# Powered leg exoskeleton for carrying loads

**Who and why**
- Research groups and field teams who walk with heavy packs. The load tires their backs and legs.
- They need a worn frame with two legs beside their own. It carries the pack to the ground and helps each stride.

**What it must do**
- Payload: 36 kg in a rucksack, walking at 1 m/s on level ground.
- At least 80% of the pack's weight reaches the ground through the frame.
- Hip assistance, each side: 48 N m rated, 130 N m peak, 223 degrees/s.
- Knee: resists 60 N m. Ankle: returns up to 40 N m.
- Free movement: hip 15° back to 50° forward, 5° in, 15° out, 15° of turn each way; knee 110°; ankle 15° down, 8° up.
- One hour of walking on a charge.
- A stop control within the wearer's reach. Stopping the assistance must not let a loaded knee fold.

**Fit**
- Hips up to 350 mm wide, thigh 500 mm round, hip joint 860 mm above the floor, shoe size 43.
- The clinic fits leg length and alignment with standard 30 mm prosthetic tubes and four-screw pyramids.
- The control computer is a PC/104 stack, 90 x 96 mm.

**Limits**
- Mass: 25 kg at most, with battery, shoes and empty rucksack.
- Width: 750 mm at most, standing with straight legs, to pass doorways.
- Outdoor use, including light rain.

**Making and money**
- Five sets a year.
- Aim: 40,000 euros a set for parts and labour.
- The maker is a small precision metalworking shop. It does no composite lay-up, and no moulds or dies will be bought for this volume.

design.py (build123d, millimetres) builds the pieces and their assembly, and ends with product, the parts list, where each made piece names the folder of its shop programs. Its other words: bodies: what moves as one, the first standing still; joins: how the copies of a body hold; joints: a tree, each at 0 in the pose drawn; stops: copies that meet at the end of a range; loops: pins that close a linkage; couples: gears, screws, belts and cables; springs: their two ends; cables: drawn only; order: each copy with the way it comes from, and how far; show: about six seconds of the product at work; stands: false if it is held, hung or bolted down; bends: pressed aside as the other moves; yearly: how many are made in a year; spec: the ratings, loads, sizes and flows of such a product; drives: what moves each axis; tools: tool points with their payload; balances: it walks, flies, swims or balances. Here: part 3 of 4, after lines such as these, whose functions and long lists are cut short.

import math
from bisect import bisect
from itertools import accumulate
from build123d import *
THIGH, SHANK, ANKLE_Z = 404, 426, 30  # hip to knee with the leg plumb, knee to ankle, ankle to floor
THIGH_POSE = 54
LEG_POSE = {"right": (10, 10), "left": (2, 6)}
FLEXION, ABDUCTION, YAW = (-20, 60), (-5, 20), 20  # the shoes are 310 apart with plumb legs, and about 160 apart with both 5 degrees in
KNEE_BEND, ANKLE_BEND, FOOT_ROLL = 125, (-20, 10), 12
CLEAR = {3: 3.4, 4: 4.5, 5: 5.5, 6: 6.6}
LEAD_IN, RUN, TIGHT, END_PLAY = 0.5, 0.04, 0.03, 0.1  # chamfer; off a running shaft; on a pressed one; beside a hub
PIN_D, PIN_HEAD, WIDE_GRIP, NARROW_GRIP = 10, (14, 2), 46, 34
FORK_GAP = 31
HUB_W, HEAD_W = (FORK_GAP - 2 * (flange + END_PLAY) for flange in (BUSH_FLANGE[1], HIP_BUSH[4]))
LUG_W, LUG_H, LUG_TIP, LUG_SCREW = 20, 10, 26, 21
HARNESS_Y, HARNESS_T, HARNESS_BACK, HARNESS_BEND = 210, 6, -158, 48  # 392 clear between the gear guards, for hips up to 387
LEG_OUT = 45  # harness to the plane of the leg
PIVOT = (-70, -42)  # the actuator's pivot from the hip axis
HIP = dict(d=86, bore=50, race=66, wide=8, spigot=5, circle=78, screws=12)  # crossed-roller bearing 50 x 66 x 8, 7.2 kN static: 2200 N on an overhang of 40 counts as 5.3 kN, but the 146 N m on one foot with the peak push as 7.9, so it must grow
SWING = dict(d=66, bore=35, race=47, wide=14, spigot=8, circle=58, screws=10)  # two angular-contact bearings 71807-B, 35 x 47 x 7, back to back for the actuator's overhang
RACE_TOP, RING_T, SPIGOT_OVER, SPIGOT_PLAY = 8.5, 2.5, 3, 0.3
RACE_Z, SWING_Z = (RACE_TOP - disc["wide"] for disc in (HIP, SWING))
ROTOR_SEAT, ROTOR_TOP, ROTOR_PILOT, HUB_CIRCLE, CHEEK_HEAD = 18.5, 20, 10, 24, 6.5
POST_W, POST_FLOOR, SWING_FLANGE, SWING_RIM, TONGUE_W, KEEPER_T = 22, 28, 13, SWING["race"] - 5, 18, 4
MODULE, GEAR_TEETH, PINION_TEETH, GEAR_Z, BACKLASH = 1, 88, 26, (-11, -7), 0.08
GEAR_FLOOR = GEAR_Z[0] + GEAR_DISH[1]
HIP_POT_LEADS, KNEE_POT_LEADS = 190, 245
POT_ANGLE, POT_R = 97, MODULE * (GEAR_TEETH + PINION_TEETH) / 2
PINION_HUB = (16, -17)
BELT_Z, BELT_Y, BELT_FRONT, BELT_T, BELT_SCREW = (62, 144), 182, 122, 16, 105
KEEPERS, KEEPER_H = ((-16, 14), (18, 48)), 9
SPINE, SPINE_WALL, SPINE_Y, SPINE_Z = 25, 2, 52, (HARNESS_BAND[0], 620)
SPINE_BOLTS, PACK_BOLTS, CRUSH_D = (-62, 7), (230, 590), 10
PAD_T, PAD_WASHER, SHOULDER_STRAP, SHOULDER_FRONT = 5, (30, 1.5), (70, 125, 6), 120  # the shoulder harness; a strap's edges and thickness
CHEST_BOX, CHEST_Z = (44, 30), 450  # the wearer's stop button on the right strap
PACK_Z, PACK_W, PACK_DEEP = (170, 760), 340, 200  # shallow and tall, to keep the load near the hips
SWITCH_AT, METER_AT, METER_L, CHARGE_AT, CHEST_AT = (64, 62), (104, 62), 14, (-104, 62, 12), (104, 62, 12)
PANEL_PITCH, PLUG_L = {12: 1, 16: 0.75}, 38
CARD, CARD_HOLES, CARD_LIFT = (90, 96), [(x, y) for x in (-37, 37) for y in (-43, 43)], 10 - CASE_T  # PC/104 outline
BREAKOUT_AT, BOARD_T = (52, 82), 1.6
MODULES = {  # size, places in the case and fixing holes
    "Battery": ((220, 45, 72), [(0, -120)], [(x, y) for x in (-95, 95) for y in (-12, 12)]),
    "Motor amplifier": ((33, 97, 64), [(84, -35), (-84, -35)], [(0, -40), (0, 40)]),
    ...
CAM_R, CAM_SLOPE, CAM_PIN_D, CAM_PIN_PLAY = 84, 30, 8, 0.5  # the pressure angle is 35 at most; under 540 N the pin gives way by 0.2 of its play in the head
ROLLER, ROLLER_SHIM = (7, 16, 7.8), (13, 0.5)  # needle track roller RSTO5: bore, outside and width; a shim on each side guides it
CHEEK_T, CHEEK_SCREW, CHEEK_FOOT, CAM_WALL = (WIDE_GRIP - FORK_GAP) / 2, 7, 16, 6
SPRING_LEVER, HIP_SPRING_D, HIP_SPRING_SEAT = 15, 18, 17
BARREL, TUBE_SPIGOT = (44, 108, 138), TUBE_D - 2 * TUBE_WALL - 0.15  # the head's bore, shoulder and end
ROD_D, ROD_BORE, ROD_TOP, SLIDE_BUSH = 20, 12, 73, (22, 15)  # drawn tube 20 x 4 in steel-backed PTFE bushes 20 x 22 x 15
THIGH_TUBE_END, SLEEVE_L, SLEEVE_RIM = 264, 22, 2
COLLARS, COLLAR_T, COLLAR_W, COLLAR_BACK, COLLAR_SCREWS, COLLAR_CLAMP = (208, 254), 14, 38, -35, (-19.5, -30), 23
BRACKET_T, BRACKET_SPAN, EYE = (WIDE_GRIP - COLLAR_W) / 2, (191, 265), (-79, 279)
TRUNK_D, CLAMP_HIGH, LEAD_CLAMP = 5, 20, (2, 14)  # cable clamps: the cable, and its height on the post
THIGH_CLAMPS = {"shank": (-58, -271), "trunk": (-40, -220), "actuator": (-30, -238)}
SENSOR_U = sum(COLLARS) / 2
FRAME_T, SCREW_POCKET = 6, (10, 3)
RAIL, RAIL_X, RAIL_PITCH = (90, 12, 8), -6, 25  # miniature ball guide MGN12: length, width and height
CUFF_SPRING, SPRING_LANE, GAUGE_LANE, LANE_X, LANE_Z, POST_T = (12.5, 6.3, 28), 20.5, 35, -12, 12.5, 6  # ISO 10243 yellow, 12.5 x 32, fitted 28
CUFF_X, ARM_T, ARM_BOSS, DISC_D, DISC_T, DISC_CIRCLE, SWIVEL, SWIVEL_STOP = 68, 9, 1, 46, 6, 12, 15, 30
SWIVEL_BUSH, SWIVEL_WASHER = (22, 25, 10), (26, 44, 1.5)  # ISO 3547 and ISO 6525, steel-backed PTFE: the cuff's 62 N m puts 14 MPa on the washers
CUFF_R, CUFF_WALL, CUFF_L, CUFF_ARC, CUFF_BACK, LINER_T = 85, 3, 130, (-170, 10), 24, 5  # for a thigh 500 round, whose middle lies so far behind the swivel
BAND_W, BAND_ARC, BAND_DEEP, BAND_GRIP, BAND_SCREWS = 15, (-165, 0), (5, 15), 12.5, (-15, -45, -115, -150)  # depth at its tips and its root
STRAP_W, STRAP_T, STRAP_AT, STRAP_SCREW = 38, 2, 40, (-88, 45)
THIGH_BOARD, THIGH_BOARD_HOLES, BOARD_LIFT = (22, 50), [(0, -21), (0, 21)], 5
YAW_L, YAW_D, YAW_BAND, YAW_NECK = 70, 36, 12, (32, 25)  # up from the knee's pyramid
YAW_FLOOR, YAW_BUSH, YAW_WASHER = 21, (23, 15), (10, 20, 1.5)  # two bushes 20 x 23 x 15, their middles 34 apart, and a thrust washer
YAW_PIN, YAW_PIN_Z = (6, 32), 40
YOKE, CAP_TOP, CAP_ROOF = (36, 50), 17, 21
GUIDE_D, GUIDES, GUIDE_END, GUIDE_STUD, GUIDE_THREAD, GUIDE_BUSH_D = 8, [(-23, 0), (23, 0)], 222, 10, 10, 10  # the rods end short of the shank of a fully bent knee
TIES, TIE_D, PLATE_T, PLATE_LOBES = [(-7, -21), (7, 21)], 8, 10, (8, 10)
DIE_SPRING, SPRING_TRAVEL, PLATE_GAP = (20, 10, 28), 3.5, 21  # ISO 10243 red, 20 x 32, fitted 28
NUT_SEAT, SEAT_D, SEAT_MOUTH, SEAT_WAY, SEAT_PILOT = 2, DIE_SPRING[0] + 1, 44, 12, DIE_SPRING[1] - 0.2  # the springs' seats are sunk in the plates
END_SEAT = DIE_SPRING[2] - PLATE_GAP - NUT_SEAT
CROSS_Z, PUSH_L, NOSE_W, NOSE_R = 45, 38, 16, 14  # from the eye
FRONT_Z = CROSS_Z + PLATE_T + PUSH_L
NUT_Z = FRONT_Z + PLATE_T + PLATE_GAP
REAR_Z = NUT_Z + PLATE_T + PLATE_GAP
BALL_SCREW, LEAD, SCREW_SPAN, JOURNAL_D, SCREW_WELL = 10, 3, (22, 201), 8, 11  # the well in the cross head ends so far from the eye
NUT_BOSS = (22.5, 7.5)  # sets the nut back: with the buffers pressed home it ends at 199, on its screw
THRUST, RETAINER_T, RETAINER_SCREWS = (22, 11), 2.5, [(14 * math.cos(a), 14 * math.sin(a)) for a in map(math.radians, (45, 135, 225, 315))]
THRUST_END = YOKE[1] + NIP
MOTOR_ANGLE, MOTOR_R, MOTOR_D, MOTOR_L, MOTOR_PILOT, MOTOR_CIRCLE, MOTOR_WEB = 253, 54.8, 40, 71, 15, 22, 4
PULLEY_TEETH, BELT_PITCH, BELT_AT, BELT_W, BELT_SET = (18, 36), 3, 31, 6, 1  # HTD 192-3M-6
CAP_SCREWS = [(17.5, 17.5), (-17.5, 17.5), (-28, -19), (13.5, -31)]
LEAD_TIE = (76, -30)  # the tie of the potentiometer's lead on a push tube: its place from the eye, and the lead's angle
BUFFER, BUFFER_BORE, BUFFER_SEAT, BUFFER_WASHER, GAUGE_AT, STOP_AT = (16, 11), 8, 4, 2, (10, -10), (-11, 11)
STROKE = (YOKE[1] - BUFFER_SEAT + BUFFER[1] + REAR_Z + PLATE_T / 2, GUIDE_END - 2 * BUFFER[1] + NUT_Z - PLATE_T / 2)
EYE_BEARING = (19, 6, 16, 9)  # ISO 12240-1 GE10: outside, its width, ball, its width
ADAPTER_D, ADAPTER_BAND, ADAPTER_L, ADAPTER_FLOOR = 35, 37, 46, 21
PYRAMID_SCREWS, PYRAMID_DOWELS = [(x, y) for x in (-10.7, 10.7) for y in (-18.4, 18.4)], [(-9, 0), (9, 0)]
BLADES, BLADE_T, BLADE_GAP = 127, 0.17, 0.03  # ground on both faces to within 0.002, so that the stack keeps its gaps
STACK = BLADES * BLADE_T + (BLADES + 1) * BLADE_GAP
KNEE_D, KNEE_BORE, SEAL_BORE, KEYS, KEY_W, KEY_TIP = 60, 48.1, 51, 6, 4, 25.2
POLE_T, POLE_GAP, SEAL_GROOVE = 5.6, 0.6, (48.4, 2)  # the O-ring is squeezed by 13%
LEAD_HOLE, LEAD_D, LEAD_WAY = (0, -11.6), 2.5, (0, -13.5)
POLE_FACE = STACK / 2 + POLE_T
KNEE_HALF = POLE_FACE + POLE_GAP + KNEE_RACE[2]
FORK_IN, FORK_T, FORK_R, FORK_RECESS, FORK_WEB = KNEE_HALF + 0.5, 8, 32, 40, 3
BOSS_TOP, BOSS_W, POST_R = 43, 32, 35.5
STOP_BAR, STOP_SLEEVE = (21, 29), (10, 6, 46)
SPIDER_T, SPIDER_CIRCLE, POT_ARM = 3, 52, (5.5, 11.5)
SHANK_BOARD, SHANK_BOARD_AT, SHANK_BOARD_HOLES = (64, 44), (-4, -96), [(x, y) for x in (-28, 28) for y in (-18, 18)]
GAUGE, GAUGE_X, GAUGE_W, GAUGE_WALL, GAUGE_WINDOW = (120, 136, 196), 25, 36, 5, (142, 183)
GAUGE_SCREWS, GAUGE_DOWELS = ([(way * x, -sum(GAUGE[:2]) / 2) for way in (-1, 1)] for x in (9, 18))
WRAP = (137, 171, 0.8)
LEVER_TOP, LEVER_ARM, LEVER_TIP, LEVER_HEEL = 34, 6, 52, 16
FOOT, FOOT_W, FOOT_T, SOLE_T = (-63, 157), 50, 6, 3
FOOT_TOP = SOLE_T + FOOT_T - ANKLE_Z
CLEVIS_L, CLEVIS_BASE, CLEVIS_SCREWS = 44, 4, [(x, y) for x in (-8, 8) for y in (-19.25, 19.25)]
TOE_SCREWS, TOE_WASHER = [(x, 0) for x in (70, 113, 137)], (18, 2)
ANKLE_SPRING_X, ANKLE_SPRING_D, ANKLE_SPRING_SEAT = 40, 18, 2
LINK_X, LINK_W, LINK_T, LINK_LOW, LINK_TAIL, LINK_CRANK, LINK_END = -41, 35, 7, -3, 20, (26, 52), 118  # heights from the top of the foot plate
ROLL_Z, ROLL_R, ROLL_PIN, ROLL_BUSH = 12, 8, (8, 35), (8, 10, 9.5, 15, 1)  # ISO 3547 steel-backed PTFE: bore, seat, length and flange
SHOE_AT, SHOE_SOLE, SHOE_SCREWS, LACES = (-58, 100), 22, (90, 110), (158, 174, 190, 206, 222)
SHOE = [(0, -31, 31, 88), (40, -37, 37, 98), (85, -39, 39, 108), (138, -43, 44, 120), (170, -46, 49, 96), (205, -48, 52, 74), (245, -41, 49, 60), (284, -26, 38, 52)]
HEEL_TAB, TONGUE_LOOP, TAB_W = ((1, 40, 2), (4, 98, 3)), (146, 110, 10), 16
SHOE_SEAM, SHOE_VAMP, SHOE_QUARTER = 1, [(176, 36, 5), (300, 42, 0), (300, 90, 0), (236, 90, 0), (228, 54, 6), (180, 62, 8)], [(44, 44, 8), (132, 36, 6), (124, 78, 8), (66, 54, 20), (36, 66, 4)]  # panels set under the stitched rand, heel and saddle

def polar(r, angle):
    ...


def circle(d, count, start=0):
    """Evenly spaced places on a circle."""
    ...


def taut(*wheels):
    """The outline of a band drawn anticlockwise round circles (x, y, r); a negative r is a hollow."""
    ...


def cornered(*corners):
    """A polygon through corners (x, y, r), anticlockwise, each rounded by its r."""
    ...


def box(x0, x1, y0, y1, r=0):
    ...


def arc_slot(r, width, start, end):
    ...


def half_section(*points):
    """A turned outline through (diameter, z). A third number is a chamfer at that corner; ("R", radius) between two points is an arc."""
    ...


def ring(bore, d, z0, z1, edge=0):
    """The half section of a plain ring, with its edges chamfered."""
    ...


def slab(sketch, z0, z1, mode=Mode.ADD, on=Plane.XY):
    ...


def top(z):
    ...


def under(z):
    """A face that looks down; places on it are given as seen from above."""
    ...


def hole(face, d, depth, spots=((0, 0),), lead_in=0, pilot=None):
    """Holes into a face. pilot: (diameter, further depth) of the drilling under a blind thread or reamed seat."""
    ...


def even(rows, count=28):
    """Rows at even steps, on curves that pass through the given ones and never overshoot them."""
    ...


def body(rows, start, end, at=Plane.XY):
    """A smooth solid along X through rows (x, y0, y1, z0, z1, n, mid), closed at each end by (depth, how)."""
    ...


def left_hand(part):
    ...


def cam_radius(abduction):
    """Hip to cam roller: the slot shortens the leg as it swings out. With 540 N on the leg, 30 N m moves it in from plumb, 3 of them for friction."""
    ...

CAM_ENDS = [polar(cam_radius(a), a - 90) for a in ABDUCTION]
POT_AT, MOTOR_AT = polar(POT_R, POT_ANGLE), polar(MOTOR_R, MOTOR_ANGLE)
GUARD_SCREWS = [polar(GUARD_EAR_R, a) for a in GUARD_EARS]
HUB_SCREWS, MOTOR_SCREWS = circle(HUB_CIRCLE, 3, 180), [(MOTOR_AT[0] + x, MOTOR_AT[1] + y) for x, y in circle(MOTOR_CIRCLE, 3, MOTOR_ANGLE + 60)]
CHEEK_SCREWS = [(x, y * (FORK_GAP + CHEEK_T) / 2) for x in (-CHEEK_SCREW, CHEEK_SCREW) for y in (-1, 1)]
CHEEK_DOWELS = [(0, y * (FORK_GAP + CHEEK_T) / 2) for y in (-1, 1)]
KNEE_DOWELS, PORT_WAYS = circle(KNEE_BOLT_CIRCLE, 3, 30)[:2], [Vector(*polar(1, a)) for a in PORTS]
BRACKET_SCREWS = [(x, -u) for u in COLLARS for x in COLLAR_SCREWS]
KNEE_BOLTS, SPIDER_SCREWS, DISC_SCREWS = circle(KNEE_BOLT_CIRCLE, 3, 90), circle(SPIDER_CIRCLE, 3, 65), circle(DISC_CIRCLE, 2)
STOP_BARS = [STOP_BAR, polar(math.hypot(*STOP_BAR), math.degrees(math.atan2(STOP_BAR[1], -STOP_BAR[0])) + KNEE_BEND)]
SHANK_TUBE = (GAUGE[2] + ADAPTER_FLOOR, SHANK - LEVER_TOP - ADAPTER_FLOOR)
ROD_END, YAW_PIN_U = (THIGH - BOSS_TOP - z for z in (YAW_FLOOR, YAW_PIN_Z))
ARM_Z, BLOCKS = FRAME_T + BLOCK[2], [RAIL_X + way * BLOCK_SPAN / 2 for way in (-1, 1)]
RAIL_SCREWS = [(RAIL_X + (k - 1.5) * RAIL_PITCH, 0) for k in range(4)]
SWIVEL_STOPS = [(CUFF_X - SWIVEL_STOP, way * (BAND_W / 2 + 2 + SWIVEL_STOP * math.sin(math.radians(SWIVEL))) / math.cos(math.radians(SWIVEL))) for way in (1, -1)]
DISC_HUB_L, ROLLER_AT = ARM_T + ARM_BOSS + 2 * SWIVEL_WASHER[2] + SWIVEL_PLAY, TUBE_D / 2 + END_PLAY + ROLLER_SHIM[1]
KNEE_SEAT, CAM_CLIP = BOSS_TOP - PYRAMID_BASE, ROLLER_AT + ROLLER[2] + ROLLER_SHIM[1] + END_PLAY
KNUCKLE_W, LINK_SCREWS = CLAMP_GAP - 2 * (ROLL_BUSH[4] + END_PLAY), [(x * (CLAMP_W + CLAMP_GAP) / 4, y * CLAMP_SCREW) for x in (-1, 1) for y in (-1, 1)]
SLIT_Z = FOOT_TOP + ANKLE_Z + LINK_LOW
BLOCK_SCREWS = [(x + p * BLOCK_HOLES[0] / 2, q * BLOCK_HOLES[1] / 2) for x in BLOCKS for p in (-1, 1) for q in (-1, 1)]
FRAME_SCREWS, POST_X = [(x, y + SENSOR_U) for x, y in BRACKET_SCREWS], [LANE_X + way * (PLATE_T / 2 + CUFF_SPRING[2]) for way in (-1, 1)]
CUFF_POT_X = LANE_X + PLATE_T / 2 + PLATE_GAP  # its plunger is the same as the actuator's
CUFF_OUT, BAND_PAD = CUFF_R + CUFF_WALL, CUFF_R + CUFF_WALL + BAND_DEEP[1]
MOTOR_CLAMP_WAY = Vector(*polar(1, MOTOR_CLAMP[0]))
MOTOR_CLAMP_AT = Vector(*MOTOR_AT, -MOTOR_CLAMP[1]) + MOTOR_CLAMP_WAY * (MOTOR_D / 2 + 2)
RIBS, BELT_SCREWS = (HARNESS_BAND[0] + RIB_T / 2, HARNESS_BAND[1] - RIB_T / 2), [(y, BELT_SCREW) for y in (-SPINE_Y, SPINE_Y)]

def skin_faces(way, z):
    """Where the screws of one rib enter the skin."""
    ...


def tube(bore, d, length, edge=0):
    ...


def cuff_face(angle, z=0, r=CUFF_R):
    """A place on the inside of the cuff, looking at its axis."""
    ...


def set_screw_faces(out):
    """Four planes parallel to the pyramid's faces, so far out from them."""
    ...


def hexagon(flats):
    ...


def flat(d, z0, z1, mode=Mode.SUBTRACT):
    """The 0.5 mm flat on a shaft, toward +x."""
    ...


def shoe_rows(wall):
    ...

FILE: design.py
def make_shoe_upper():
    with BuildPart() as piece:
        add(body(shoe_rows(0), (32, "z"), (30, "dome")))
        for panel in (SHOE_VAMP, SHOE_QUARTER):
            slab(cornered(*panel), -60, 60, Mode.SUBTRACT, Plane.XZ)
        add(body(shoe_rows(SHOE_SEAM), (31, "z"), (29, "dome")))
        split(bisect_by=top(SHOE_SOLE))
        slab(taut((62, 104, 36), (104, 140, 34), (36, 140, 22)), -60, 60, Mode.SUBTRACT, Plane.XZ)  # collar
        for x in LACES:
            y0, y1, high = min(even(SHOE, 200), key=lambda row: abs(row[0] - x))[1:]
            slab(Pos((y0 + y1) / 2, high - 45) * arc_slot(45, 6, 62, 118), x - 2, x + 2, on=Plane.YZ)
        for tab in (taut(*HEEL_TAB), Pos(*TONGUE_LOOP[:2]) * arc_slot(TONGUE_LOOP[2], 2.5, -30, 170)):
            slab(tab, -TAB_W / 2, TAB_W / 2, on=Plane.XZ)
        add(body(shoe_rows(5), (28, "z"), (26, "dome")), mode=Mode.SUBTRACT)
    return piece.part


def make_shoe_sole():
    """Bought plain; the slit for the link and the two threaded inserts are put in by a shoemaker"""
    x = LINK_X - SHOE_AT[0]
    spots = [(x, y - SHOE_AT[1]) for y in SHOE_SCREWS]
    with BuildPart() as piece:
        slab(taut((36, 0, 39), (195, 0, 51), (256, 6, 38), (200, 4, 51), (118, 88, -44)), 0, SHOE_SOLE)
        fillet(piece.edges().group_by(Axis.Z)[0], 3)
        slab(box(x - LINK_W / 2 - 0.3, x + LINK_W / 2 + 0.3, -60, LINK_END - SHOE_AT[1] + 0.5), SLIT_Z, SLIT_Z + LINK_T, Mode.SUBTRACT)
        hole(under(0), 9, SLIT_Z, spots)
        hole(under(SLIT_Z), 4, LINK_T + 8, spots)
    return piece.part


def make_shoe_upper_left():
    return left_hand(make_shoe_upper())


def make_shoe_sole_left():
    return left_hand(make_shoe_sole())

def waist(grow):
    back = HARNESS_BACK
    return cornered((back - grow, -BELT_Y - grow, 95 + grow), (BELT_FRONT + grow, -BELT_Y - grow, 150 + grow), (BELT_FRONT + grow, BELT_Y + grow, 150 + grow), (back - grow, BELT_Y + grow, 95 + grow))


def make_hip_belt():
    """Padded, with two rows of webbing loops on each side and four keepers on its top edge."""
    low, high = BELT_Z
    with BuildPart() as piece:
        slab(waist(0), low, high)
        slab(waist(-BELT_T), low, high, Mode.SUBTRACT)
        fillet([e for group in (0, -1) for e in piece.edges().group_by(Axis.Z)[group]], 6)
        with BuildPart():
            for z in (low + 9, high - 32):
                slab(waist(2.5), z, z + 23)
            slab(waist(-2), low, high, Mode.SUBTRACT)
            for x0, x1 in ((-200, -90), (-54, -51), (-15, -12), (24, 27), (63, 66), (92, 200)):
                slab(box(x0, x1, -200, 200), low, high, Mode.SUBTRACT)
        for x0, x1 in KEEPERS:
            with BuildPart():
                slab(box(x0, x1, high - 5, high + KEEPER_H, 2), -200, 200, on=Plane.XZ)
                slab(box(x0 + 3, x1 - 3, high + 1, high + KEEPER_H - 3), -200, 200, Mode.SUBTRACT, Plane.XZ)
                slab(waist(-4) - waist(4 - BELT_T), low, 2 * high, Mode.INTERSECT)
        hole(Plane.YZ.offset(HARNESS_BACK + 12), 5, 12, BELT_SCREWS)
    return piece.part


def make_belt_buckle():
    low, high = BELT_Z
    with BuildPart() as piece:
        slab(waist(7), low + 12, high - 12)
        slab(waist(0), low, high, Mode.SUBTRACT)
        slab(box(BELT_FRONT - 30, BELT_FRONT + 20, -100, 100), low, high, Mode.INTERSECT)
    return piece.part


def make_rucksack():
    """Its frame sheet, x = 0, has four threaded inserts."""
    low, high = PACK_Z
    inserts = [(y, z) for y in (-SPINE_Y, SPINE_Y) for z in PACK_BOLTS]
    with BuildPart() as piece:
        for t, mode in ((0, Mode.ADD), (1, Mode.SUBTRACT)):
            shape = ((low + t, 0.92, 0.9), (low + 130, 1, 1), (high - 150, 0.97, 0.94), (high - t, 0.86, 0.76))
            rows = [(z, t - w * PACK_W / 2, w * PACK_W / 2 - t, t - 40, d * PACK_DEEP - t, 4, -3) for z, w, d in shape]
            add(body(rows, (45, "dome"), (60, "dome"), Plane((0, 0, 0), (0, 0, 1), (-1, 0, 0))).split(Plane.YZ.offset(-t), Keep.BOTTOM), mode=mode)
        with Locations(*[Plane.YZ * Pos(y, z, -7) for y, z in inserts]):
            Cylinder(7, 14)
        hole(Plane.YZ, 6, 14, inserts)
    return piece.part


def make_shoulder_harness():
    """A back pad with two straps. The rucksack's screws draw up on steel spacers in it, and wide washers hold the cloth."""
    inner, outer, thick = SHOULDER_STRAP
    loop = lambda t: taut((SHOULDER_FRONT - 45, 560, 45 + t), (39, 590, 30 + t), (39, 205, 30 + t), (62, 200, 22 + t), (SHOULDER_FRONT - 40, 400, 40 + t))
    with BuildPart() as piece:
        slab(box(-outer, outer, PACK_Z[0], PACK_BOLTS[1] + 25, 25), 0, PAD_T, on=Plane.YZ)
        slab(box(-40, 40, PACK_BOLTS[0] + 30, PACK_BOLTS[1] - 30, 25), 0, PAD_T, Mode.SUBTRACT, Plane.YZ)
        for y in (-outer, inner):
            slab(loop(thick), y, y + outer - inner, on=Plane.XZ)
            slab(loop(0), y, y + outer - inner, Mode.SUBTRACT, Plane.XZ)
        hole(Plane.YZ.offset(PAD_T), CRUSH_D, PAD_T, [(y, z) for y in (-SPINE_Y, SPINE_Y) for z in PACK_BOLTS])
    return piece.part


def make_chest_button():
    """A stop button in a box, with a lit button on top that warns of a low battery and asks for the hips again; its clip goes over the strap, whose face is z = 0, from -x."""
    (wide, high), (inner, outer, thick) = CHEST_BOX, SHOULDER_STRAP
    edge = (outer - inner) / 2
    with BuildPart() as piece:
        slab(box(-wide / 2, wide / 2, -wide / 2, wide / 2, 5), 0, high)
        slab(box(-edge - 2, edge, -12, 12), -thick - 2, 2)
        slab(box(-edge, edge, -12, 12), -thick, 0, Mode.SUBTRACT)
        revolve(half_section((0, high), (16, high), (16, high + 6), (36, high + 6), (36, high + 14, 3), (0, high + 14)))
        with Locations(Plane.XZ.offset(-wide / 2) * Pos(0, high / 2)):
            Cylinder(7, 8)
    return piece.part


def make_module(name):
    (wide, long, high), _, holes = MODULES[name]
    lift = CARD_LIFT if name == "Computer" else 0
    with BuildPart() as piece:
        slab(box(-wide / 2, wide / 2, -long / 2, long / 2, 2), lift, high - 6)
        slab(box(-5, 5, -long / 2 + 6, long / 2 - 6), high - 6, high)
        if lift:
            with Locations(*holes):
                Cylinder(3, lift, align=(Align.CENTER, Align.CENTER, Align.MIN))
        hole(under(0), 3, 7, holes)
    return piece.part


def make_pillar(d, flats, length):
    with BuildPart() as piece:
        slab(hexagon(flats), 0, length)
        hole(top(length), d, min(length, 12))
        hole(under(0), d, min(length, 12))
    return piece.part


def make_socket(d=12):
    """Its flange lies on the panel, z = 0."""
    with BuildPart() as piece:
        revolve(half_section((0, -11), (d, -11), (d, 0), (d + 5, 0), (d + 5, 3), (d, 3), (d, 12), (d - 4, 12), (d - 4, 5), (0, 5)))
    return piece.part


def make_plug(d=12):
    with BuildPart() as piece:
        revolve(half_section((d, 4), (d + 3, 4), (d + 3, 15), (d, 15), (d, PLUG_L - 8), (8, PLUG_L), (0, PLUG_L), (0, 5), (d - 4.1, 5), (d - 4.1, 12), (d, 12)))
    return piece.part


def make_socket_cap():
    with BuildPart() as piece:
        revolve(half_section((12, 4), (15, 4), (15, 15, 1), (0, 15), (0, 12), (12, 12)))
    return piece.part


def make_stop_button():
    with BuildPart() as piece:
        revolve(half_section((0, -36), (22, -36), (22, 0), (29, 0), (29, 8), (16, 8), (16, 14), (36, 14), (36, 22, 3), (0, 22)))
    return piece.part


def make_main_switch():
    with BuildPart() as piece:
        revolve(half_section((0, -36), (22, -36), (22, 0), (29, 0), (29, 8, 1), (0, 8)))
        slab(box(-3, 3, -12, 12, 2), 8, 20)
    return piece.part


def make_battery_gauge():
    with BuildPart() as piece:
        revolve(half_section((0, -METER_L), (22, -METER_L), (22, 0), (29, 0), (29, 5, 1), (23, 5), (23, 4), (0, 4)))
    return piece.part


def make_tube_cap():
    half = SPINE / 2
    with BuildPart() as piece:
        slab(box(-half, half, -half, half, 2), 0, 4)
        slab(box(*[v * (half - SPINE_WALL) for v in (-1, 1, -1, 1)], 1), -11, 0)
    return piece.part


def make_lead_plug():
    with BuildPart() as piece:
        revolve(half_section((0, -20), (10, -20), (13, -16), (13, -3), (10, 0), (0, 0)))
    return piece.part


def make_cable_clamp(d=TRUNK_D, high=CLAMP_HIGH):
    """A clamp on a hexagon post with an M3 stud; the cable runs along x."""
    with BuildPart() as piece:
        revolve(ring(0, 3, -10, 0))
        slab(hexagon(5.5), 0, high - d / 2)
        with Locations(Plane.YZ * Pos(0, high)):
            Cylinder(d / 2 + 2, 7)
            Cylinder(d / 2, 7, mode=Mode.SUBTRACT)
    return piece.part


def make_cable_tie():
    """Round a push tube and the lead beside it, toward +x."""
    r, lead = TIE_D / 2 + 1, LEAD_CLAMP[0] / 2
    with BuildPart() as piece:
        for t, mode in ((1, Mode.ADD), (0, Mode.SUBTRACT)):
            slab(taut((0, 0, r + t), (r + lead, 0, lead + t)), -1.25, 1.25, mode)
        slab(box(-2, 2, -r - 4, -r - 0.5), -2, 2)
    return piece.part


def make_square_washer():
    half, thick = TOE_WASHER[0] / 2, TOE_WASHER[1]
    with BuildPart() as piece:
        slab(box(-half, half, -half, half, 1), 0, thick)
        hole(top(thick), CLEAR[5], thick)
    return piece.part


def make_lead_bush():
    return tube(1.3, LEAD_D + TIGHT, POLE_T)


# ================================================================ where each copy goes, and in which order
# Every screw, stud and plain nut goes in with medium thread-locking compound. The shank tube is cut to the wearer, as on a prosthesis.
X, Y, Z = Vector(1, 0, 0), Vector(0, 1, 0), Vector(0, 0, 1)
PLACES, BODIES, JOINS = {}, {}, []
JOINTS, STOPS, LOOPS, COUPLES, SPRINGS, BENDS, DRIVES, CABLES = ([] for _ in range(8))


class Link:
    """A body and its frame. Sizes are written for the right side; hand = -1 mirrors them for the left."""

    def __init__(self, name, frame, hand=1):
        self.name, self.frame, self.hand = name, frame, hand
        BODIES.setdefault(name, [])

    def point(self, p):
        x, y, z = Vector(p)
        return (self.frame * Pos(x, self.hand * y, z)).position

    def way(self, v):
        return self.point(v) - self.point((0, 0, 0))

    def at(self, p=(0, 0, 0), z=Z, x=None, flat=False):
        """A piece's place. flat: on the left it is turned over, as it has no mirrored twin."""
        x = x or (Y if abs(Vector(z).X) > 0.9 else X)
        return self.name, Location(Plane(self.point(p), self.way(x), self.way(z) * (self.hand if flat else 1)))

    def on(self, p=(0, 0, 0), z=Z, x=X):
        """The same body, seen from another frame."""
        return Link(self.name, self.at(p, z, x)[1], self.hand)

    def spots(self, spots, z, way=Z):
        return [self.at((x, y, z), way) for x, y in spots]

    def handed(self, piece):
        return piece if self.hand > 0 else piece + " left"

    def stop(self, p, way):
        return [self.name, self.point(p), self.way(way).normalized()]


class Bench:
    """A group of pieces that is put together aside."""

    def __init__(self, name):
        self.name, self.steps = name, []

    def put(self, piece, *places, way=1, travel=40, **how):
        """One step. way: a direction, or 1 or -1 along the piece's own z. Several pieces: a name for each place."""
        names = []
        for kind, (link, place) in zip([piece] * len(places) if isinstance(piece, str) else piece, places):
            PLACES.setdefault(kind, []).append(place)
            names.append(f"{kind}-{len(PLACES[kind])}")
            BODIES[link].append(names[-1])
        way = way if isinstance(way, Vector) else Plane(places[0][1]).z_dir * way
        self.steps.append({"put": names, **(how or ({"from": way, "travel": travel} if self.steps else {}))})
        return names[0] if len(names) == 1 else names

    def each(self, piece, *places, **how):
        return [self.put(piece, place, **how) for place in places]

    def take(self, bench, way, travel):
        self.steps += [{"group": bench.name, "steps": bench.steps}, {"put": ["@" + bench.name], "from": way, "travel": travel}]


def join(how, host, *copies):
    JOINS.extend([copy, host, how] for copy in copies)


def joint(name, kind, on, moves, at, axis, span=None, pose=0, ends=None, **words):
    """span: the whole range, counted from the joint's own zero; pose: where it stands as drawn."""
    span = span and [round(v - pose, 2) for v in span]
    JOINTS.append({"name": name, "type": kind, "on": on.name, "moves": moves.name, "at": at, "axis": axis, **({"range": span} if span else {}), **words})
    STOPS.extend({"joint": name, "at": v, "between": pair} for v, pair in zip(span or (), ends or ()))


def leg_pose(thigh, splay, shank):
    """Flexion, abduction and yaw of a leg whose plane stands upright, turned out by splay; and its hip's height."""
    t, s = math.radians(thigh), math.radians(splay)
    abduction = math.degrees(math.asin(math.sin(t) * math.sin(s)))
    high = (THIGH - CAM_R + cam_radius(abduction)) * math.cos(t) + SHANK * math.cos(math.radians(shank)) + ANKLE_Z
    return math.degrees(math.atan(math.tan(t) * math.cos(s))), abduction, math.degrees(math.atan(math.tan(s) * math.cos(t))), high


HIP_Z = leg_pose(THIGH_POSE, *LEG_POSE["right"])[3]


def thigh_pose(splay, shank):
    """The thigh's angle that keeps the foot on the floor."""
    thigh = THIGH_POSE
    for _ in range(12):
        thigh += (leg_pose(thigh, splay, shank)[3] - HIP_Z) / 6
    return thigh


def flanged_bushes(bench, link, host, axis, wide, piece="Flanged bush"):
    join("press", host, *bench.each(piece, *[link.at(axis * way * wide / 2, axis * way) for way in (1, -1)], travel=15))


def pin_and_clip(bench, piece, link, centre, axis, grip, clip_from):
    pin = bench.put(piece, link.at(Vector(centre) + axis * grip / 2, axis), travel=grip + 8)
    join("snap", pin, bench.put("Clip 8", link.at(Vector(centre) - axis * (grip / 2 + END_PLAY + 0.05), -axis, -clip_from), way=-link.way(-clip_from), travel=18))


def bearing_disc(bench, plate, rotor, name, disc):
    """Housing, thin-section bearing and retaining ring on the harness."""
    bench.put(f"{name} housing", plate.at(), travel=15)
    bench.put([f"{name} bearing outer", f"{name} bearing inner"], *[body.at((0, 0, RACE_TOP - disc["wide"])) for body in (plate, rotor)], travel=15)
    bench.put(f"{name} ring", plate.at((0, 0, RACE_TOP)), travel=15)
    bench.put("Screw M3x16", *plate.spots(circle(disc["circle"], disc["screws"]), RACE_TOP + RING_T), travel=22)


def board(bench, piece, link, spots, clamps=()):
    """A board on spacers; link's z = 0 is the face under it. At clamps, a cable clamp takes the screw's place."""
    bench.put("Spacer", *link.spots(spots, 0), travel=10)
    bench.put(piece, link.at((0, 0, BOARD_LIFT)), travel=15)
    bench.put("Button screw M3x10", *link.spots([p for p in spots if p not in clamps], BOARD_LIFT + BOARD_T), travel=15)
    bench.each("Cable clamp", *[link.at((*p, BOARD_LIFT + BOARD_T), x=Y) for p in clamps], travel=15)


def cuff_sensor(bench, name, thigh):
    """The spring pack that reads the wearer's push, up to 615 N each way, and the cuff on its swivel. Both legs have the same one."""
    frame = Link(thigh.name, thigh.at((0, WIDE_GRIP / 2, -SENSOR_U), Y)[1])
    slider, cuff = (Link(f"{name} {part}", frame.frame) for part in ("cuff slider", "cuff"))
    inward, lanes = frame.way(Z), (-SPRING_LANE, SPRING_LANE)
    host = bench.put("Sensor frame", frame.at(), travel=15)
    bench.put("Button screw M5x16", *frame.spots(FRAME_SCREWS, FRAME_T - SCREW_POCKET[1]), travel=25)
    bench.put("Sensor rail", frame.at((RAIL_X, 0, FRAME_T)), travel=20)
    bench.put("Screw M3x8", *frame.spots(RAIL_SCREWS, FRAME_T + RAIL[2] - 4.5), travel=20)
    bench.each("Ball block", *[slider.at((x, 0, FRAME_T)) for x in BLOCKS], way=frame.way(X), travel=RAIL[0])
    pack, posts = Bench(f"{name} spring pack"), []
    arm = pack.put("Cuff arm", slider.at((0, 0, ARM_Z)))
    join("press", arm, pack.put("Swivel bush", slider.at((CUFF_X, 0, ARM_Z + (ARM_T - ARM_BOSS - SWIVEL_BUSH[2]) / 2)), travel=15))
    join("press", arm, *(ends := pack.put("Dowel 4x16", *slider.spots(SWIVEL_STOPS, ARM_Z), travel=15)))
    for y in lanes:
        join("press", arm, pin := pack.put("Dowel 4x40", slider.at((LANE_X - 20, y, LANE_Z), X), way=-1, travel=45))
        for way, seat in zip((-1, 1), POST_X):
            tab = (LANE_X + way * PLATE_T / 2, y, LANE_Z)
            posts.append(pack.put("Cuff stop", slider.at(tab, way * X), travel=20))
            join("press", pin, posts[-1])
            spring = pack.put("Cuff spring", frame.at((seat, y, LANE_Z), -way * X), way=-1, travel=25)
            SPRINGS.append({"copy": spring, "from": [frame.name, frame.point((seat, y, LANE_Z))], "to": [slider.name, slider.point(tab)]})
    bench.take(pack, inward, 25)
    bench.put("Flat screw M3x12", *slider.spots(BLOCK_SCREWS, ARM_Z + ARM_T), travel=15)
    bench.put(["Linear pot", "Long plunger"], *[body.at((CUFF_POT_X, GAUGE_LANE, LANE_Z), -X) for body in (frame, slider)], way=-1, travel=40)
    bench.put("Lock nut M8", frame.at((POST_X[1] + POST_T, GAUGE_LANE, LANE_Z), X, Y), travel=25)
    swivel = cuff.on((CUFF_X, 0, ARM_Z + (ARM_T - ARM_BOSS - DISC_HUB_L) / 2))
    disc = Bench(f"{name} swivel")  # the washers' steel backs are bonded, and their PTFE runs on the arm's hard-anodised faces
    join("glue", disc.put("Swivel disc", swivel.at()), disc.put("Swivel washer", swivel.at(), travel=15))
    bench.take(disc, -inward, 12)
    middle = swivel.on((-CUFF_BACK, 0, DISC_HUB_L + BAND_PAD), -Y)
    washer = bench.put("Swivel washer", swivel.at((0, 0, DISC_HUB_L), -Z), way=inward, travel=15)
    join("glue", band := bench.put("Cuff band", middle.at(), way=inward, travel=15), washer)
    bench.put("Button screw M5x20", *swivel.spots(DISC_SCREWS, DISC_HUB_L + BAND_GRIP), travel=25)
    lining, studs = Bench(f"{name} cuff"), [cuff_face(STRAP_SCREW[0], way * STRAP_SCREW[1]) for way in (-1, 1)]
    shell = lining.put("Cuff shell", middle.at())
    for z, face in zip((-STRAP_AT, STRAP_AT), studs):
        join("tie", shell, lining.put("Cuff strap", middle.at((0, 0, z)), in_place="tied"))  # cinched round shell and thigh
        lining.put("Flat screw M3x8", middle.at(face.origin, face.z_dir, Z), travel=12)
        lining.put("Strap nut", middle.at(face.offset(-CUFF_WALL - STRAP_T).origin, -face.z_dir, Z), travel=10)
    bench.take(lining, middle.way((*polar(-1, sum(BAND_ARC) / 2), 0)), 100)
    bench.each("Flat screw M3x8", *[middle.at(face.origin, face.z_dir, Z) for face in map(cuff_face, BAND_SCREWS)], travel=12)
    join("glue", shell, bench.put("Cuff liner", middle.at(), way=thigh.way(-Z), travel=CUFF_L + 5))
    joint(f"{name} cuff sensor", "slide", thigh, slider, slider.point((RAIL_X, 0, FRAME_T + RAIL[2])), slider.way(X), (-SPRING_TRAVEL, SPRING_TRAVEL), ends=[[post, host] for post in posts[:2]], holds_by="load")
    joint(f"{name} cuff swivel", "hinge", slider, cuff, swivel.point((0, 0, 0)), inward, (-SWIVEL, SWIVEL), ends=[[band, dowel] for dowel in ends], holds_by="load")


def actuator(name, barrel, thigh, length):
    """The series elastic actuator, with its eye so far from its cross pin."""
    link = lambda part, frame: Link(f"{name} {part}", frame, barrel.hand)
    screw_link, rotor = link("ball screw", barrel.frame), link("armature", barrel.frame)
    nut, out = (link(part, barrel.frame * Pos(0, 0, -length)) for part in ("nut plate", "output"))
    bench, down = Bench(f"{name} actuator"), barrel.way(-Z)

    def plate(piece, body, z, bushes):
        aside = Bench(f"{name} {piece.lower()}")
        host = aside.put(piece, body.at((0, 0, z)))
        join("press", host, *aside.put("Guide bush", *body.spots(bushes, z - PLATE_T / 2), travel=15))
        return aside, host

    yoke = bench.put(barrel.handed("Yoke"), barrel.at())
    bench.put(["Thrust bearing outer", "Thrust bearing inner"], barrel.at((0, 0, -THRUST_END)), screw_link.at((0, 0, -THRUST_END)), way=down, travel=15)
    bench.put("Bearing retainer", barrel.at((0, 0, -THRUST_END), -Z), travel=10)
    bench.put("Flat screw M3x8", *barrel.spots(RETAINER_SCREWS, -THRUST_END - RETAINER_T, -Z), travel=12)
    bench.put("Guide rod", *barrel.spots(GUIDES, BUFFER_SEAT - YOKE[1]), way=down, travel=20)
    inner = bench.put("Buffer", *barrel.spots(GUIDES, BUFFER_SEAT - YOKE[1], -Z), travel=GUIDE_END)
    join("glue", yoke, *inner)
    aside, rear = plate(barrel.handed("Rear plate"), out, REAR_Z, GUIDES)
    bench.take(aside, down, 180)
    ball_screw, ball_nut = bench.put(["Ball screw", "Ball nut"], screw_link.at(), nut.at((0, 0, NUT_Z + PLATE_T / 2 + NUT_BOSS[1])), way=down, travel=270)
    bench.put("Spring tube", *out.spots(TIES, FRONT_Z + PLATE_T / 2), way=down, travel=140)
    for seat, face in ((REAR_Z, -1), (FRONT_Z, 1)):
        for x, y in TIES:
            ends = (x, y, seat + face * (PLATE_T / 2 - END_SEAT)), (x, y, NUT_Z - face * (PLATE_T / 2 - NUT_SEAT))
            spring = bench.put("Die spring", out.at(ends[0], face * Z), way=down, travel=140)
            SPRINGS.append({"copy": spring, "from": [out.name, out.point(ends[0])], "to": [nut.name, nut.point(ends[1])]})
        if face < 0:
            aside, middle = plate(barrel.handed("Nut plate"), nut, NUT_Z, GUIDES + TIES)
            join("press", middle, pin := aside.put("Dowel 4x40", nut.at((*STOP_AT, NUT_Z - 20)), travel=40))
            join("press", pin, *(posts := aside.each("Travel stop", *[nut.at((*STOP_AT, NUT_Z + way * PLATE_T / 2), way * Z) for way in (-1, 1)], travel=20)))
            bench.take(aside, down, 150)
    outer, last = (bench.put("Buffer", *barrel.spots(GUIDES, lift - GUIDE_END), way=down, travel=50) for lift in (BUFFER[1], 0))
    for first, second, washer in zip(outer, last, bench.put("Buffer washer", *barrel.spots(GUIDES, -GUIDE_END, -Z), travel=30)):
        join("glue", second, first, washer)
    bench.put("Button screw M4x10", *barrel.spots(GUIDES, -GUIDE_END - BUFFER_WASHER, -Z), travel=30)
    front = bench.put(barrel.handed("Front plate"), out.at((0, 0, FRONT_Z)), way=down, travel=110)
    gauge = (*GAUGE_AT, FRONT_Z + PLATE_T / 2)
    bench.put(["Linear pot", "Long plunger"], out.at(gauge), nut.at(gauge), way=down, travel=110)
    bench.put("Lock nut M8", out.at((*GAUGE_AT, FRONT_Z - PLATE_T / 2), -Z), travel=90)
    tubes = bench.put("Push tube", *out.spots(TIES, CROSS_Z + PLATE_T / 2), way=down, travel=80)
    aside = Bench(f"{name} cross head")
    head = aside.put(barrel.handed("Cross head"), out.at())
    race, _ = aside.put(["Eye race", "Eye ball"], out.at(z=-Y), thigh.at((EYE[0], 0, -EYE[1]), -Y), travel=15)
    join("press", head, race)
    bench.take(aside, down, 70)
    bench.put("Screw M5x120", *out.spots(TIES, CROSS_Z - PLATE_T / 2, -Z), travel=165)
    join("tie", tubes[0], bench.put("Cable tie", out.at((*TIES[0], LEAD_TIE[0]), x=Vector(*polar(1, LEAD_TIE[1])), flat=True), in_place="tied"))
    outward = Vector(*polar(1, MOTOR_ANGLE))
    motor = bench.put(["Motor", "Armature"], *[body.at((*MOTOR_AT, -YOKE[1]), x=outward) for body in (barrel, rotor)], way=down, travel=300)
    bench.put("Button screw M3x8", *barrel.spots(MOTOR_SCREWS, MOTOR_WEB - YOKE[1]), travel=35)
    small = bench.put("Motor pulley", rotor.at((*MOTOR_AT, -BELT_AT), x=outward), travel=25)
    bench.put("Set screw M3x4", rotor.at(Vector(*MOTOR_AT, -YOKE[0] - 4) + outward * 6.5, outward, Z), travel=25)
    aside = Bench(f"{name} pulley and belt")  # they go on together with the motor slid in; its screws are drawn up once the belt is taut
    large = aside.put("Driven pulley", screw_link.at((0, 0, -BELT_AT)))
    belt = aside.put("Timing belt", barrel.at((0, 0, -BELT_AT), flat=True), in_place="wound")
    bench.take(aside, -down, 25)
    bench.put("Lock nut M8", screw_link.at((0, 0, BELT_W / 2 + 1.5 - BELT_AT)), travel=15)
    bench.put("Cable clamp", barrel.at(MOTOR_CLAMP_AT, MOTOR_CLAMP_WAY, Z), travel=15)
    cap = Bench(f"{name} yoke cap")
    flanged_bushes(cap, barrel, cap.put(barrel.handed("Yoke cap"), barrel.at()), X, TONGUE_W)
    bench.take(cap, -down, 25)
    bench.put("Screw M4x25", *barrel.spots(CAP_SCREWS, -CAP_TOP - 4.5), travel=65)

    joint(f"{name} actuator", "slide", barrel, out, nut.point((0, 0, NUT_Z)), down, STROKE, length, [[rear, inner[0]], [middle, outer[0]]])
    joint(f"{name} series springs", "slide", out, nut, nut.point((*TIES[0], NUT_Z)), -down, (-SPRING_TRAVEL, SPRING_TRAVEL), ends=[[posts[0], front], [posts[1], rear]], holds_by="load")
    joint(f"{name} ball screw", "hinge", barrel, screw_link, barrel.point((0, 0, -YOKE[1])), down)
    joint(f"{name} motor", "hinge", barrel, rotor, barrel.point((*MOTOR_AT, -YOKE[1])), down)
    COUPLES.append({"follows": f"{name} ball screw", "drive": f"{name} actuator", "ratio": -360 / LEAD, "between": [ball_screw, ball_nut], "unit": True})
    COUPLES.append({"follows": f"{name} motor", "drive": f"{name} ball screw", "between": [small, large], "belt": belt})
    LOOPS.append({"between": [out.name, thigh.name], "type": "ball", "at": out.point((0, 0, 0))})
    # 0.177 N m (0.48 at 16 A) x 2 x 2 pi / 3 mm x 0.85 is 630 N (1700 N), and 12 000 rpm is 300 mm a second.
    # The ratings hold from 12 to 50 degrees forward, where the arm is 77 to 82 mm; it is 72 at 60 forward, 68 plumb and 43 at 20 back
    DRIVES.append({"joint": f"{name} hip flexion", "by": motor, "rated": 48, "peak": 130, "speed": 223, "brake": False})
    return bench


def tube_clamp_screw(bench, link, x, z):
    bench.put("Screw M5x20", link.at((x, -LUG_W / 2, z), -Y), travel=25)


def set_screws(bench, link):
    for face in set_screw_faces(12):
        bench.put("Set screw M8x12", link.at(face.origin, face.z_dir, face.x_dir), travel=15)


def knee(name, upper, shank):
    """The fluid damper between its forks, the gauged frame under them and the shank's board."""
    # 550 ampere-turns put 1.5 T in the core and 0.6 T across 126 gaps, where 35 kPa of shear brakes 64 N m; four dowels take it to the forks.
    # Once the sealant has cured, 8.8 ml of magnetorheological fluid, 40% iron by volume, is drawn through the ports by vacuum, leaving 0.3 ml of air to take up its swelling; it is not drawn
    bench, near = Bench(f"{name} knee"), shank.way(-Y)
    hub, axle = upper.on(z=-Y), shank.on(z=-Y)
    far_fork = bench.put("Knee fork left", shank.at((0, FORK_IN, 0), Y))
    floor = POLE_FACE + FORK_WEB
    bars = bench.put("Dowel 6x60", *axle.spots(STOP_BARS, -30), travel=15)
    sleeves = bench.put("Stop sleeve", *axle.spots(STOP_BARS, -STOP_SLEEVE[2] / 2), travel=60)
    join("press", far_fork, *bars, *bench.put("Dowel 3x16", *axle.spots(KNEE_DOWELS, -floor), travel=15))
    plates = []
    for way in (-1, 1):
        pole, outward = Bench(f"{name} pole plate {'near' if way > 0 else 'far'}"), way * Z
        plates.append(pole.put("Pole plate", axle.at(outward * STACK / 2, outward, way * X)))
        pole.put("O ring", axle.at(outward * (STACK + POLE_T) / 2), in_place="opened")  # stretched over the rim
        if way > 0:
            join("press", plates[-1], pole.put("Lead bush", axle.at((*LEAD_HOLE, STACK / 2)), travel=10))
            bench.take(pole, near, 25)
        bench.put(["Knee bearing outer", "Knee bearing inner"], *[body.at(outward * KNEE_HALF, -outward) for body in (hub, axle)], way=near, travel=65)
        if way < 0:
            bench.take(pole, near, 60)
            core = bench.put("Core", axle.at(), travel=55)
            join("glue", core, bench.put("Coil", axle.at((0, 0, 0.1 - STACK / 2)), travel=55))
            spline = bench.put("Inner spline", axle.at(), travel=55)
            case = bench.put("Knee housing", hub.at(), travel=60)
            for k in range(BLADES):
                piece, body = ("Outer blade", hub) if k % 2 else ("Inner blade", axle)
                bench.put(piece, body.at((0, 0, BLADE_GAP + k * (BLADE_T + BLADE_GAP) - STACK / 2)), travel=50)
    fork = axle.on((0, 0, FORK_IN))
    join("glue", spline, *plates)  # anaerobic flange sealant keeps the fluid from the bolts and the coil
    join("press", bench.put("Knee fork", fork.at(), travel=15), *bench.put("Dowel 3x16", *axle.spots(KNEE_DOWELS, floor, -Z), way=-1, travel=30))
    bench.put("Screw M3x50", *axle.spots(KNEE_BOLTS, floor), travel=65)
    bench.put("Nut M3", *axle.spots(KNEE_BOLTS, -floor, -Z), travel=15)
    bench.each("Set screw M3x4", *[hub.at(way * (KNEE_D / 2 - 0.2), way, Z) for way in PORT_WAYS], travel=10)  # the ports' plugs, on thread sealant
    face, sensor = fork.on((0, 0, FORK_T)), Bench(f"{name} knee sensor")
    sensor.put("Pot spider", face.at())
    arm = hub.on((0, 0, FORK_IN + FORK_T))
    sensor.put(["Pot body", "Pot shaft"], face.at(z=-Z, x=Vector(*polar(1, KNEE_POT_LEADS))), arm.at(z=-Z, x=-Y), travel=20)
    sensor.put("Pot nut", face.at((0, 0, SPIDER_T)), travel=20)
    bench.take(sensor, near, 15)
    bench.put("Button screw M3x8", *face.spots(SPIDER_SCREWS, SPIDER_T), travel=20)
    bench.put("Pot arm", arm.at(), travel=30)
    bench.put("Screw M3x30", arm.at((0, POST_R, POT_ARM[1])), travel=35)
    bench.put("Set screw M3x5", arm.at((0, -7.5, sum(POT_ARM) / 2), -Y), travel=12)
    join("press", case, *bench.put("Dowel 4x10", *upper.spots(PYRAMID_DOWELS, KNEE_SEAT - 6), travel=15))
    bench.put("Knee pyramid", upper.at((0, 0, BOSS_TOP)), travel=15)
    bench.put("Flat screw M4x12", *upper.spots(PYRAMID_SCREWS, BOSS_TOP), travel=20)

    gauged = Bench(f"{name} gauged frame")
    frame = gauged.put("Gauge frame", axle.at())
    for way in (-1, 1):
        join("glue", frame, gauged.put("Strain bridge", shank.at((way * (GAUGE_X - GAUGE_WALL), 0, -sum(WRAP[:2]) / 2 - 5), -way * X, -way * Y), way=near, travel=40))
    join("crimp", frame, gauged.put("Gauge wrap", shank.at(), way=-1, travel=65))  # shrunk on by heat
    gauged.put("Pyramid", shank.at((0, 0, -GAUGE[2]), -Z), travel=15)
    bench.take(gauged, shank.way(-Z), 25)
    join("press", far_fork, *bench.put("Dowel 6x60", *axle.spots(GAUGE_DOWELS, -30), travel=65))
    for way in (1, -1):
        bench.put("Button screw M5x20", *axle.spots(GAUGE_SCREWS, way * (FORK_IN + FORK_T), way * Z), travel=25)
    board(bench, "Shank board", face.on((*SHANK_BOARD_AT, 0)), SHANK_BOARD_HOLES, SHANK_BOARD_HOLES[1:2])
    return bench, [[case, sleeve] for sleeve in sleeves]

def ankle(name, lever, foot, shoe):
    bench, plate = Bench(f"{name} foot"), foot.on((0, 0, FOOT_TOP))
    host = bench.put("Foot plate", plate.at((0, 0, -FOOT_T)))
    clevis = bench.put("Ankle clevis", foot.at(), travel=15)
    bench.put("Flat screw M4x16", *plate.spots(CLEVIS_SCREWS, -FOOT_T, -Z), travel=20)
    heel, hinge, knuckle = plate.on((LINK_X, 0, 0)), Bench(f"{name} roll hinge"), Bench(f"{name} shoe link")
    clamp = hinge.put("Link clamp", heel.at())
    link = knuckle.put("Shoe link", shoe.at((LINK_X, 0, FOOT_TOP), x=shoe.hand * X))
    flanged_bushes(knuckle, shoe.on((LINK_X, 0, FOOT_TOP + ROLL_Z)), link, X, KNUCKLE_W, "Roll bush")
    hinge.take(knuckle, foot.way(Z), 25)
    join("press", clamp, hinge.put("Dowel 8x35", heel.at((-ROLL_PIN[1] / 2, 0, ROLL_Z), X), travel=40))
    bench.take(hinge, foot.way(Z), 30)
    bench.put("Flat screw M4x12", *heel.spots(LINK_SCREWS, -FOOT_T, -Z), travel=20)
    join("glue", host, bench.put("Tread", foot.at((0, 0, -ANKLE_Z)), way=-1, travel=10))
    join("glue", host, spring := bench.put("Ankle spring", plate.at((ANKLE_SPRING_X, 0, -ANKLE_SPRING_SEAT)), travel=15))
    for washer, thick, spots in (("Square washer", TOE_WASHER[1], TOE_SCREWS[:1]), ("Washer M5", 1, TOE_SCREWS[1:])):
        bench.put(washer, *plate.spots(spots, 0), travel=15)
        bench.put("Button screw M5x6", *plate.spots(spots, thick), travel=15)
    aside = Bench(f"{name} ankle lever")
    arm = aside.put("Ankle lever", lever.at(z=-Y, flat=True))
    flanged_bushes(aside, lever, arm, Y, HUB_W)
    aside.put("Pyramid", lever.at((0, 0, LEVER_TOP)), travel=15)
    bench.take(aside, foot.way(Z), 35)
    pin_and_clip(bench, "Pivot pin", foot, (0, 0, 0), -Y, WIDE_GRIP, Z)
    sole, _ = bench.put([shoe.handed("Shoe sole"), shoe.handed("Shoe upper")], *[shoe.at((*SHOE_AT, -ANKLE_Z))] * 2, way=shoe.way(Y), travel=75)
    join("glue", sole, link)
    bench.put("Button screw M4x14", *shoe.spots([(LINK_X, y) for y in SHOE_SCREWS], FOOT_TOP + LINK_LOW, -Z), travel=25)
    BENDS.append([spring, arm])
    return bench, [[link, clamp]] * 2, [[arm, clevis]] * 2


def leg(bench, name, hand):
    pose, lean = thigh_pose(*LEG_POSE[name]), LEG_POSE[name][1]
    flexion, abduction, yaw, _ = leg_pose(pose, *LEG_POSE[name])
    link = lambda part, frame, hand=hand: Link(f"{name} {part}", frame, hand)
    pelvis = Link("pelvis", Pos(0, -hand * (HARNESS_Y + LEG_OUT), HIP_Z), hand)
    hip = link("hip", pelvis.frame * Rot(0, -flexion, 0))
    thigh = link("thigh", hip.frame * Rot(-hand * abduction, 0, 0))
    slide = link("slide rod", thigh.frame * Pos(0, 0, CAM_R - cam_radius(abduction)))
    upper = link("knee housing", slide.frame * Pos(0, 0, -THIGH) * Rot(0, 0, -hand * yaw), 1)
    shank = link("shank", upper.frame * Rot(0, pose - lean, 0), 1)
    lever = Link(shank.name, shank.frame * Pos(0, 0, -SHANK), hand)
    foot, shoe = (link(part, lever.frame * Rot(0, lean, 0)) for part in ("foot", "shoe"))
    reach = thigh.point((EYE[0], 0, -EYE[1])) - pelvis.point((PIVOT[0], 0, PIVOT[1]))
    swing = link("pivot", pelvis.frame * Pos(PIVOT[0], 0, PIVOT[1]) * Rot(0, -math.degrees(math.atan2(reach.X, -reach.Z)), 0))
    barrel = link("yoke", swing.frame * Rot(math.degrees(math.asin(reach.Y / reach.length)), 0, 0))
    plate, rotor, post = pelvis.on((0, LEG_OUT, 0), -Y), hip.on((0, LEG_OUT, 0), -Y, -Z), swing.on((0, LEG_OUT, 0), -Y, -Z)
    pinion, outward = link("hip potentiometer", plate.frame), pelvis.way(-Y)

    # the two bearing discs on the harness
    bearing_disc(bench, plate, rotor, "Hip", HIP)
    bearing_disc(bench, plate.on((*PIVOT, 0)), post, "Pivot", SWING)
    bench.put("Pivot rotor", post.at(), travel=20)
    bench.put("Pivot keeper", post.at(), way=-1, travel=15)
    bench.put("Flat screw M4x12", *post.spots(HUB_SCREWS, SWING_Z - KEEPER_T, -Z), travel=20)

    # the thigh on its rotor
    group, sleeve = Bench(f"{name} thigh"), Bench(f"{name} sleeve")
    head = group.put("Thigh head", thigh.at())
    flanged_bushes(group, thigh, head, X, HEAD_W, "Hip bush")
    join("press", head, group.put("Slide bush", thigh.at((0, 0, SLIDE_BUSH[1] - BARREL[2]), -Z), travel=20))
    pylon = group.put("Thigh tube", thigh.at((0, 0, -THIGH_TUBE_END)), way=-1, travel=40)
    gland = sleeve.put("Slide sleeve", thigh.at((0, 0, -THIGH_TUBE_END)))
    join("press", gland, sleeve.put("Slide bush", thigh.at((0, 0, SLIDE_BUSH[1] - SLEEVE_RIM - THIGH_TUBE_END), -Z), travel=20))
    group.take(sleeve, thigh.way(-Z), 30)
    join("glue", pylon, head, gland)
    for u in COLLARS:
        join("clamp", pylon, group.put("Collar", thigh.at((0, 0, -u), flat=True), way=thigh.way(-Z), travel=85))
        tube_clamp_screw(group, thigh, COLLAR_CLAMP, -u)
    rod = group.put("Slide rod", slide.at(), way=-1, travel=210)
    join("press", rod, cam_pin := group.put("Cam pin", slide.at((0, 0, -CAM_R), X), travel=45))
    for way in (1, -1):
        cheek = group.put("Cam cheek", hip.at((way * (FORK_GAP + CHEEK_T) / 2, 0, 0), -X, -Y, True), way=hip.way(way * X), travel=15)
        stack = (("Roller shim", -ROLLER_SHIM[1]), ("Cam roller", 0), ("Roller shim", ROLLER[2]))
        _, roller, _ = (group.put(piece, slide.at((way * (ROLLER_AT + lift), 0, -CAM_R), way * X), travel=15) for piece, lift in stack)
        join("snap", cam_pin, group.put("Clip 6", slide.at((way * (CAM_CLIP + 0.05), 0, -CAM_R), way * X, Z), way=thigh.way(-Z), travel=15))
    pin_and_clip(group, "Pivot pin", hip, (0, 0, 0), X, WIDE_GRIP, Z)
    disc = Bench(f"{name} hip rotor")
    hub = disc.put("Hip rotor", rotor.at())
    join("press", hub, *disc.put("Dowel 4x16", *rotor.spots(CHEEK_DOWELS, ROTOR_SEAT - 10), travel=20))
    join("glue", hub, spring := disc.put("Hip spring", rotor.at((SPRING_LEVER, 0, HIP_SPRING_SEAT)), travel=10))
    BENDS.append([spring, head])
    group.take(disc, -outward, 20)
    group.put("Screw M4x20", *rotor.spots(CHEEK_SCREWS, CHEEK_HEAD, -Z), travel=28)
    bracket = lambda way: thigh.at((0, way * (COLLAR_W + BRACKET_T) / 2, 0), -Y, flat=True)
    group.put("Bracket plate", bracket(1), way=thigh.way(Y), travel=15)
    cuff_sensor(group, name, thigh)
    bench.take(group, outward, 30)

    # the hip's potentiometer and its gears
    big = bench.put("Hip gear", rotor.at(), way=-1, travel=20)
    bench.put("Flat screw M4x16", *rotor.spots(HUB_SCREWS, GEAR_FLOOR, -Z), travel=25)
    turn = Vector(*polar(1, POT_ANGLE + 180 / PINION_TEETH - (flexion - POT_ANGLE) * GEAR_TEETH / PINION_TEETH - 10 * 360 / PINION_TEETH))
    bench.put(["Pot body", "Pot shaft"], plate.at((*POT_AT, 0), x=Vector(*polar(1, HIP_POT_LEADS))), pinion.at((*POT_AT, 0), x=turn), travel=20)
    small = bench.put("Pot pinion", pinion.at((*POT_AT, 0), x=turn), way=-1, travel=15)
    bench.put("Set screw M3x5", pinion.at(Vector(*POT_AT, (PINION_HUB[1] + GEAR_Z[0]) / 2) + turn * 7.5, turn, Z), travel=12)
    bench.put(plate.handed("Gear guard"), plate.at((0, 0, -HARNESS_T)), way=-1, travel=20)
    bench.put("Button screw M3x8", *plate.spots(GUARD_SCREWS, -HARNESS_T - 3, -Z), travel=25)

    # the actuator between pelvis and thigh
    eye = Vector(EYE[0], 0, -EYE[1])
    bench.put("Eye spacer", thigh.at(eye + Y * COLLAR_W / 2, -Y), travel=50)
    bench.take(actuator(name, barrel, thigh, reach.length), barrel.way(-Y), 70)
    pin_and_clip(bench, "Cross pin", swing, (0, 0, 0), -X, NARROW_GRIP, -Y)
    bench.put("Eye spacer", thigh.at(eye - Y * EYE_BEARING[3] / 2, -Y), travel=30)
    bench.put("Bracket plate", bracket(-1), way=thigh.way(-Y), travel=15)
    bench.put("Screw M5x16", *[thigh.at((x, -WIDE_GRIP / 2, z), -Y) for x, z in BRACKET_SCREWS], travel=22)
    pin_and_clip(bench, "Pivot pin", thigh, eye, -Y, WIDE_GRIP, -Z)
    card = Link(thigh.name, thigh.at((0, -WIDE_GRIP / 2, -SENSOR_U), -Y, hand * X)[1])
    board(bench, "Thigh board", card, THIGH_BOARD_HOLES)
    for lead, (x, z) in THIGH_CLAMPS.items():
        for piece, lift in (("Spacer", 0), ("Lead clamp" if lead == "actuator" else "Cable clamp", BOARD_LIFT)):
            bench.put(piece, thigh.at((x, -WIDE_GRIP / 2 - lift, z), -Y, X - Z if lead == "shank" else X), travel=15)

    # the yaw joint, the knee, the shank and the foot
    cup, group = upper.on((0, 0, BOSS_TOP)), Bench(f"{name} yaw joint")
    socket = group.put("Yaw housing", cup.at())
    join("glue", socket, group.put("Thrust washer", cup.at((0, 0, YAW_FLOOR - YAW_WASHER[2])), travel=YAW_L))
    join("press", socket, *group.each("Yaw bush", *[cup.at((0, 0, z)) for z in (YAW_FLOOR, YAW_L - YAW_BUSH[1])], travel=YAW_L))
    bench.take(group, cup.way(-Z), YAW_L)
    join("press", rod, yaw_pin := bench.put("Dowel 6x32", slide.at((-YAW_PIN[1] / 2, 0, -YAW_PIN_U), X), travel=40))
    group, bars = knee(name, upper, shank)
    bench.take(group, cup.way(-Z), 25)
    set_screws(bench, cup)
    ends = shank.on((0, 0, -GAUGE[2]), -Z), shank.on((0, 0, LEVER_TOP - SHANK), Z, -X)
    clamps = [bench.put("Tube adapter", ends[0].at(), travel=20)]
    set_screws(bench, ends[0])
    pylon = bench.put("Shank tube", shank.at((0, 0, -SHANK_TUBE[1])), way=-1, travel=30)
    clamps.append(bench.put("Tube adapter", ends[1].at(), way=-1, travel=30))
    for end in ends:
        tube_clamp_screw(bench, end, LUG_SCREW, ADAPTER_L - LUG_H / 2)
    join("clamp", pylon, *clamps)
    group, flats, heels = ankle(name, lever, foot, shoe)
    bench.take(group, shank.way(-Z), 20)
    set_screws(bench, ends[1])

    origin = (0, 0, 0)
    joint(f"{name} hip flexion", "hinge", pelvis, hip, plate.point((0, 0, (RACE_Z + RACE_TOP) / 2)), -Y, FLEXION, flexion)
    joint(f"{name} hip abduction", "hinge", hip, thigh, hip.point(origin), hip.way(X) * -hand, ABDUCTION, abduction, [[roller, cheek]] * 2, holds_by="load")
    joint(f"{name} cam slide", "slide", thigh, slide, thigh.point((0, 0, -SENSOR_U)), thigh.way(-Z), [cam_radius(a) for a in ABDUCTION[::-1]], cam_radius(abduction), [[cam_pin, head]] * 2)
    joint(f"{name} thigh yaw", "hinge", slide, upper, cup.point((0, 0, (YAW_FLOOR + YAW_L) / 2)), thigh.way(Z) * -hand, (-YAW, YAW), yaw, [[yaw_pin, socket]] * 2, holds_by="load")
    joint(f"{name} knee", "hinge", upper, shank, upper.point(origin), upper.way(Y), (0, KNEE_BEND), pose - lean, bars, holds_by="load")
    joint(f"{name} ankle", "hinge", shank, foot, foot.point(origin), shank.way(-Y), ANKLE_BEND, -lean, heels, holds_by="load")
    joint(f"{name} foot roll", "hinge", foot, shoe, foot.point((LINK_X, 0, FOOT_TOP + ROLL_Z)), foot.way(X), (-FOOT_ROLL, FOOT_ROLL), ends=flats, holds_by="load")
    joint(f"{name} hip potentiometer", "hinge", pelvis, pinion, plate.point((*POT_AT, 0)), -Y)
    joint(f"{name} actuator pivot", "hinge", pelvis, swing, post.point((0, 0, (SWING_Z + RACE_TOP) / 2)), -Y)
    joint(f"{name} actuator cross pin", "hinge", swing, barrel, swing.point(origin), swing.way(X))
    COUPLES.append({"follows": f"{name} hip potentiometer", "drive": f"{name} hip flexion", "ratio": -GEAR_TEETH / PINION_TEETH, "between": [small, big]})
    slot = Vector(0, *CAM_ENDS[0]) - Vector(0, *CAM_ENDS[1])
    LOOPS.append({"between": [hip.name, slide.name], "type": "slot", "at": slide.point((0, 0, -CAM_R)), "axis": hip.way(X), "along": hip.way((0, -slot.Y, slot.Z)).normalized()})
    return dict(pelvis=pelvis, plate=plate, thigh=thigh, slide=slide, card=card, barrel=barrel, out=link("output", barrel.frame * Pos(0, 0, -reach.length)), upper=upper, shank=shank, flexion=flexion, abduction=abduction, length=reach.length, knee=pose - lean, ankle=-lean, yaw=yaw)


def pelvis_box(bench, pelvis):
    """Harness, spines, ribs and skin, bonded with epoxy and screwed."""
    harness, spine_x, between = bench.put("Harness", pelvis.at()), HARNESS_BACK - SPINE / 2, []
    for way in (-1, 1):
        y = way * SPINE_Y
        between.append(spine := bench.put("Spine", pelvis.at((spine_x, y, 0)), way=-X, travel=20))
        join("press", spine, *bench.each("Tube cap", *[pelvis.at((spine_x, y, z), end) for z, end in zip(SPINE_Z, (-Z, Z))], travel=15))
        bench.put("Crush sleeve", *[pelvis.at((HARNESS_BACK - SPINE, y, z), X) for z in SPINE_BOLTS + PACK_BOLTS], way=-X, travel=30)
        between += bench.put("Harness rib", *[pelvis.at((0, 0, z), way * Z) for z in RIBS], way=-X, travel=50)
    skin = bench.put("Harness skin", pelvis.at(), way=-X, travel=50)
    for wall in (harness, skin):
        join("glue", wall, *between)
    for way in (-1, 1):
        for z in RIBS:
            for screw, face in zip(("Screw M3x30", "Screw M3x30", "Screw M3x16"), skin_faces(way, z)):
                bench.put(screw, pelvis.at(face.origin, face.z_dir, Z), travel=35)
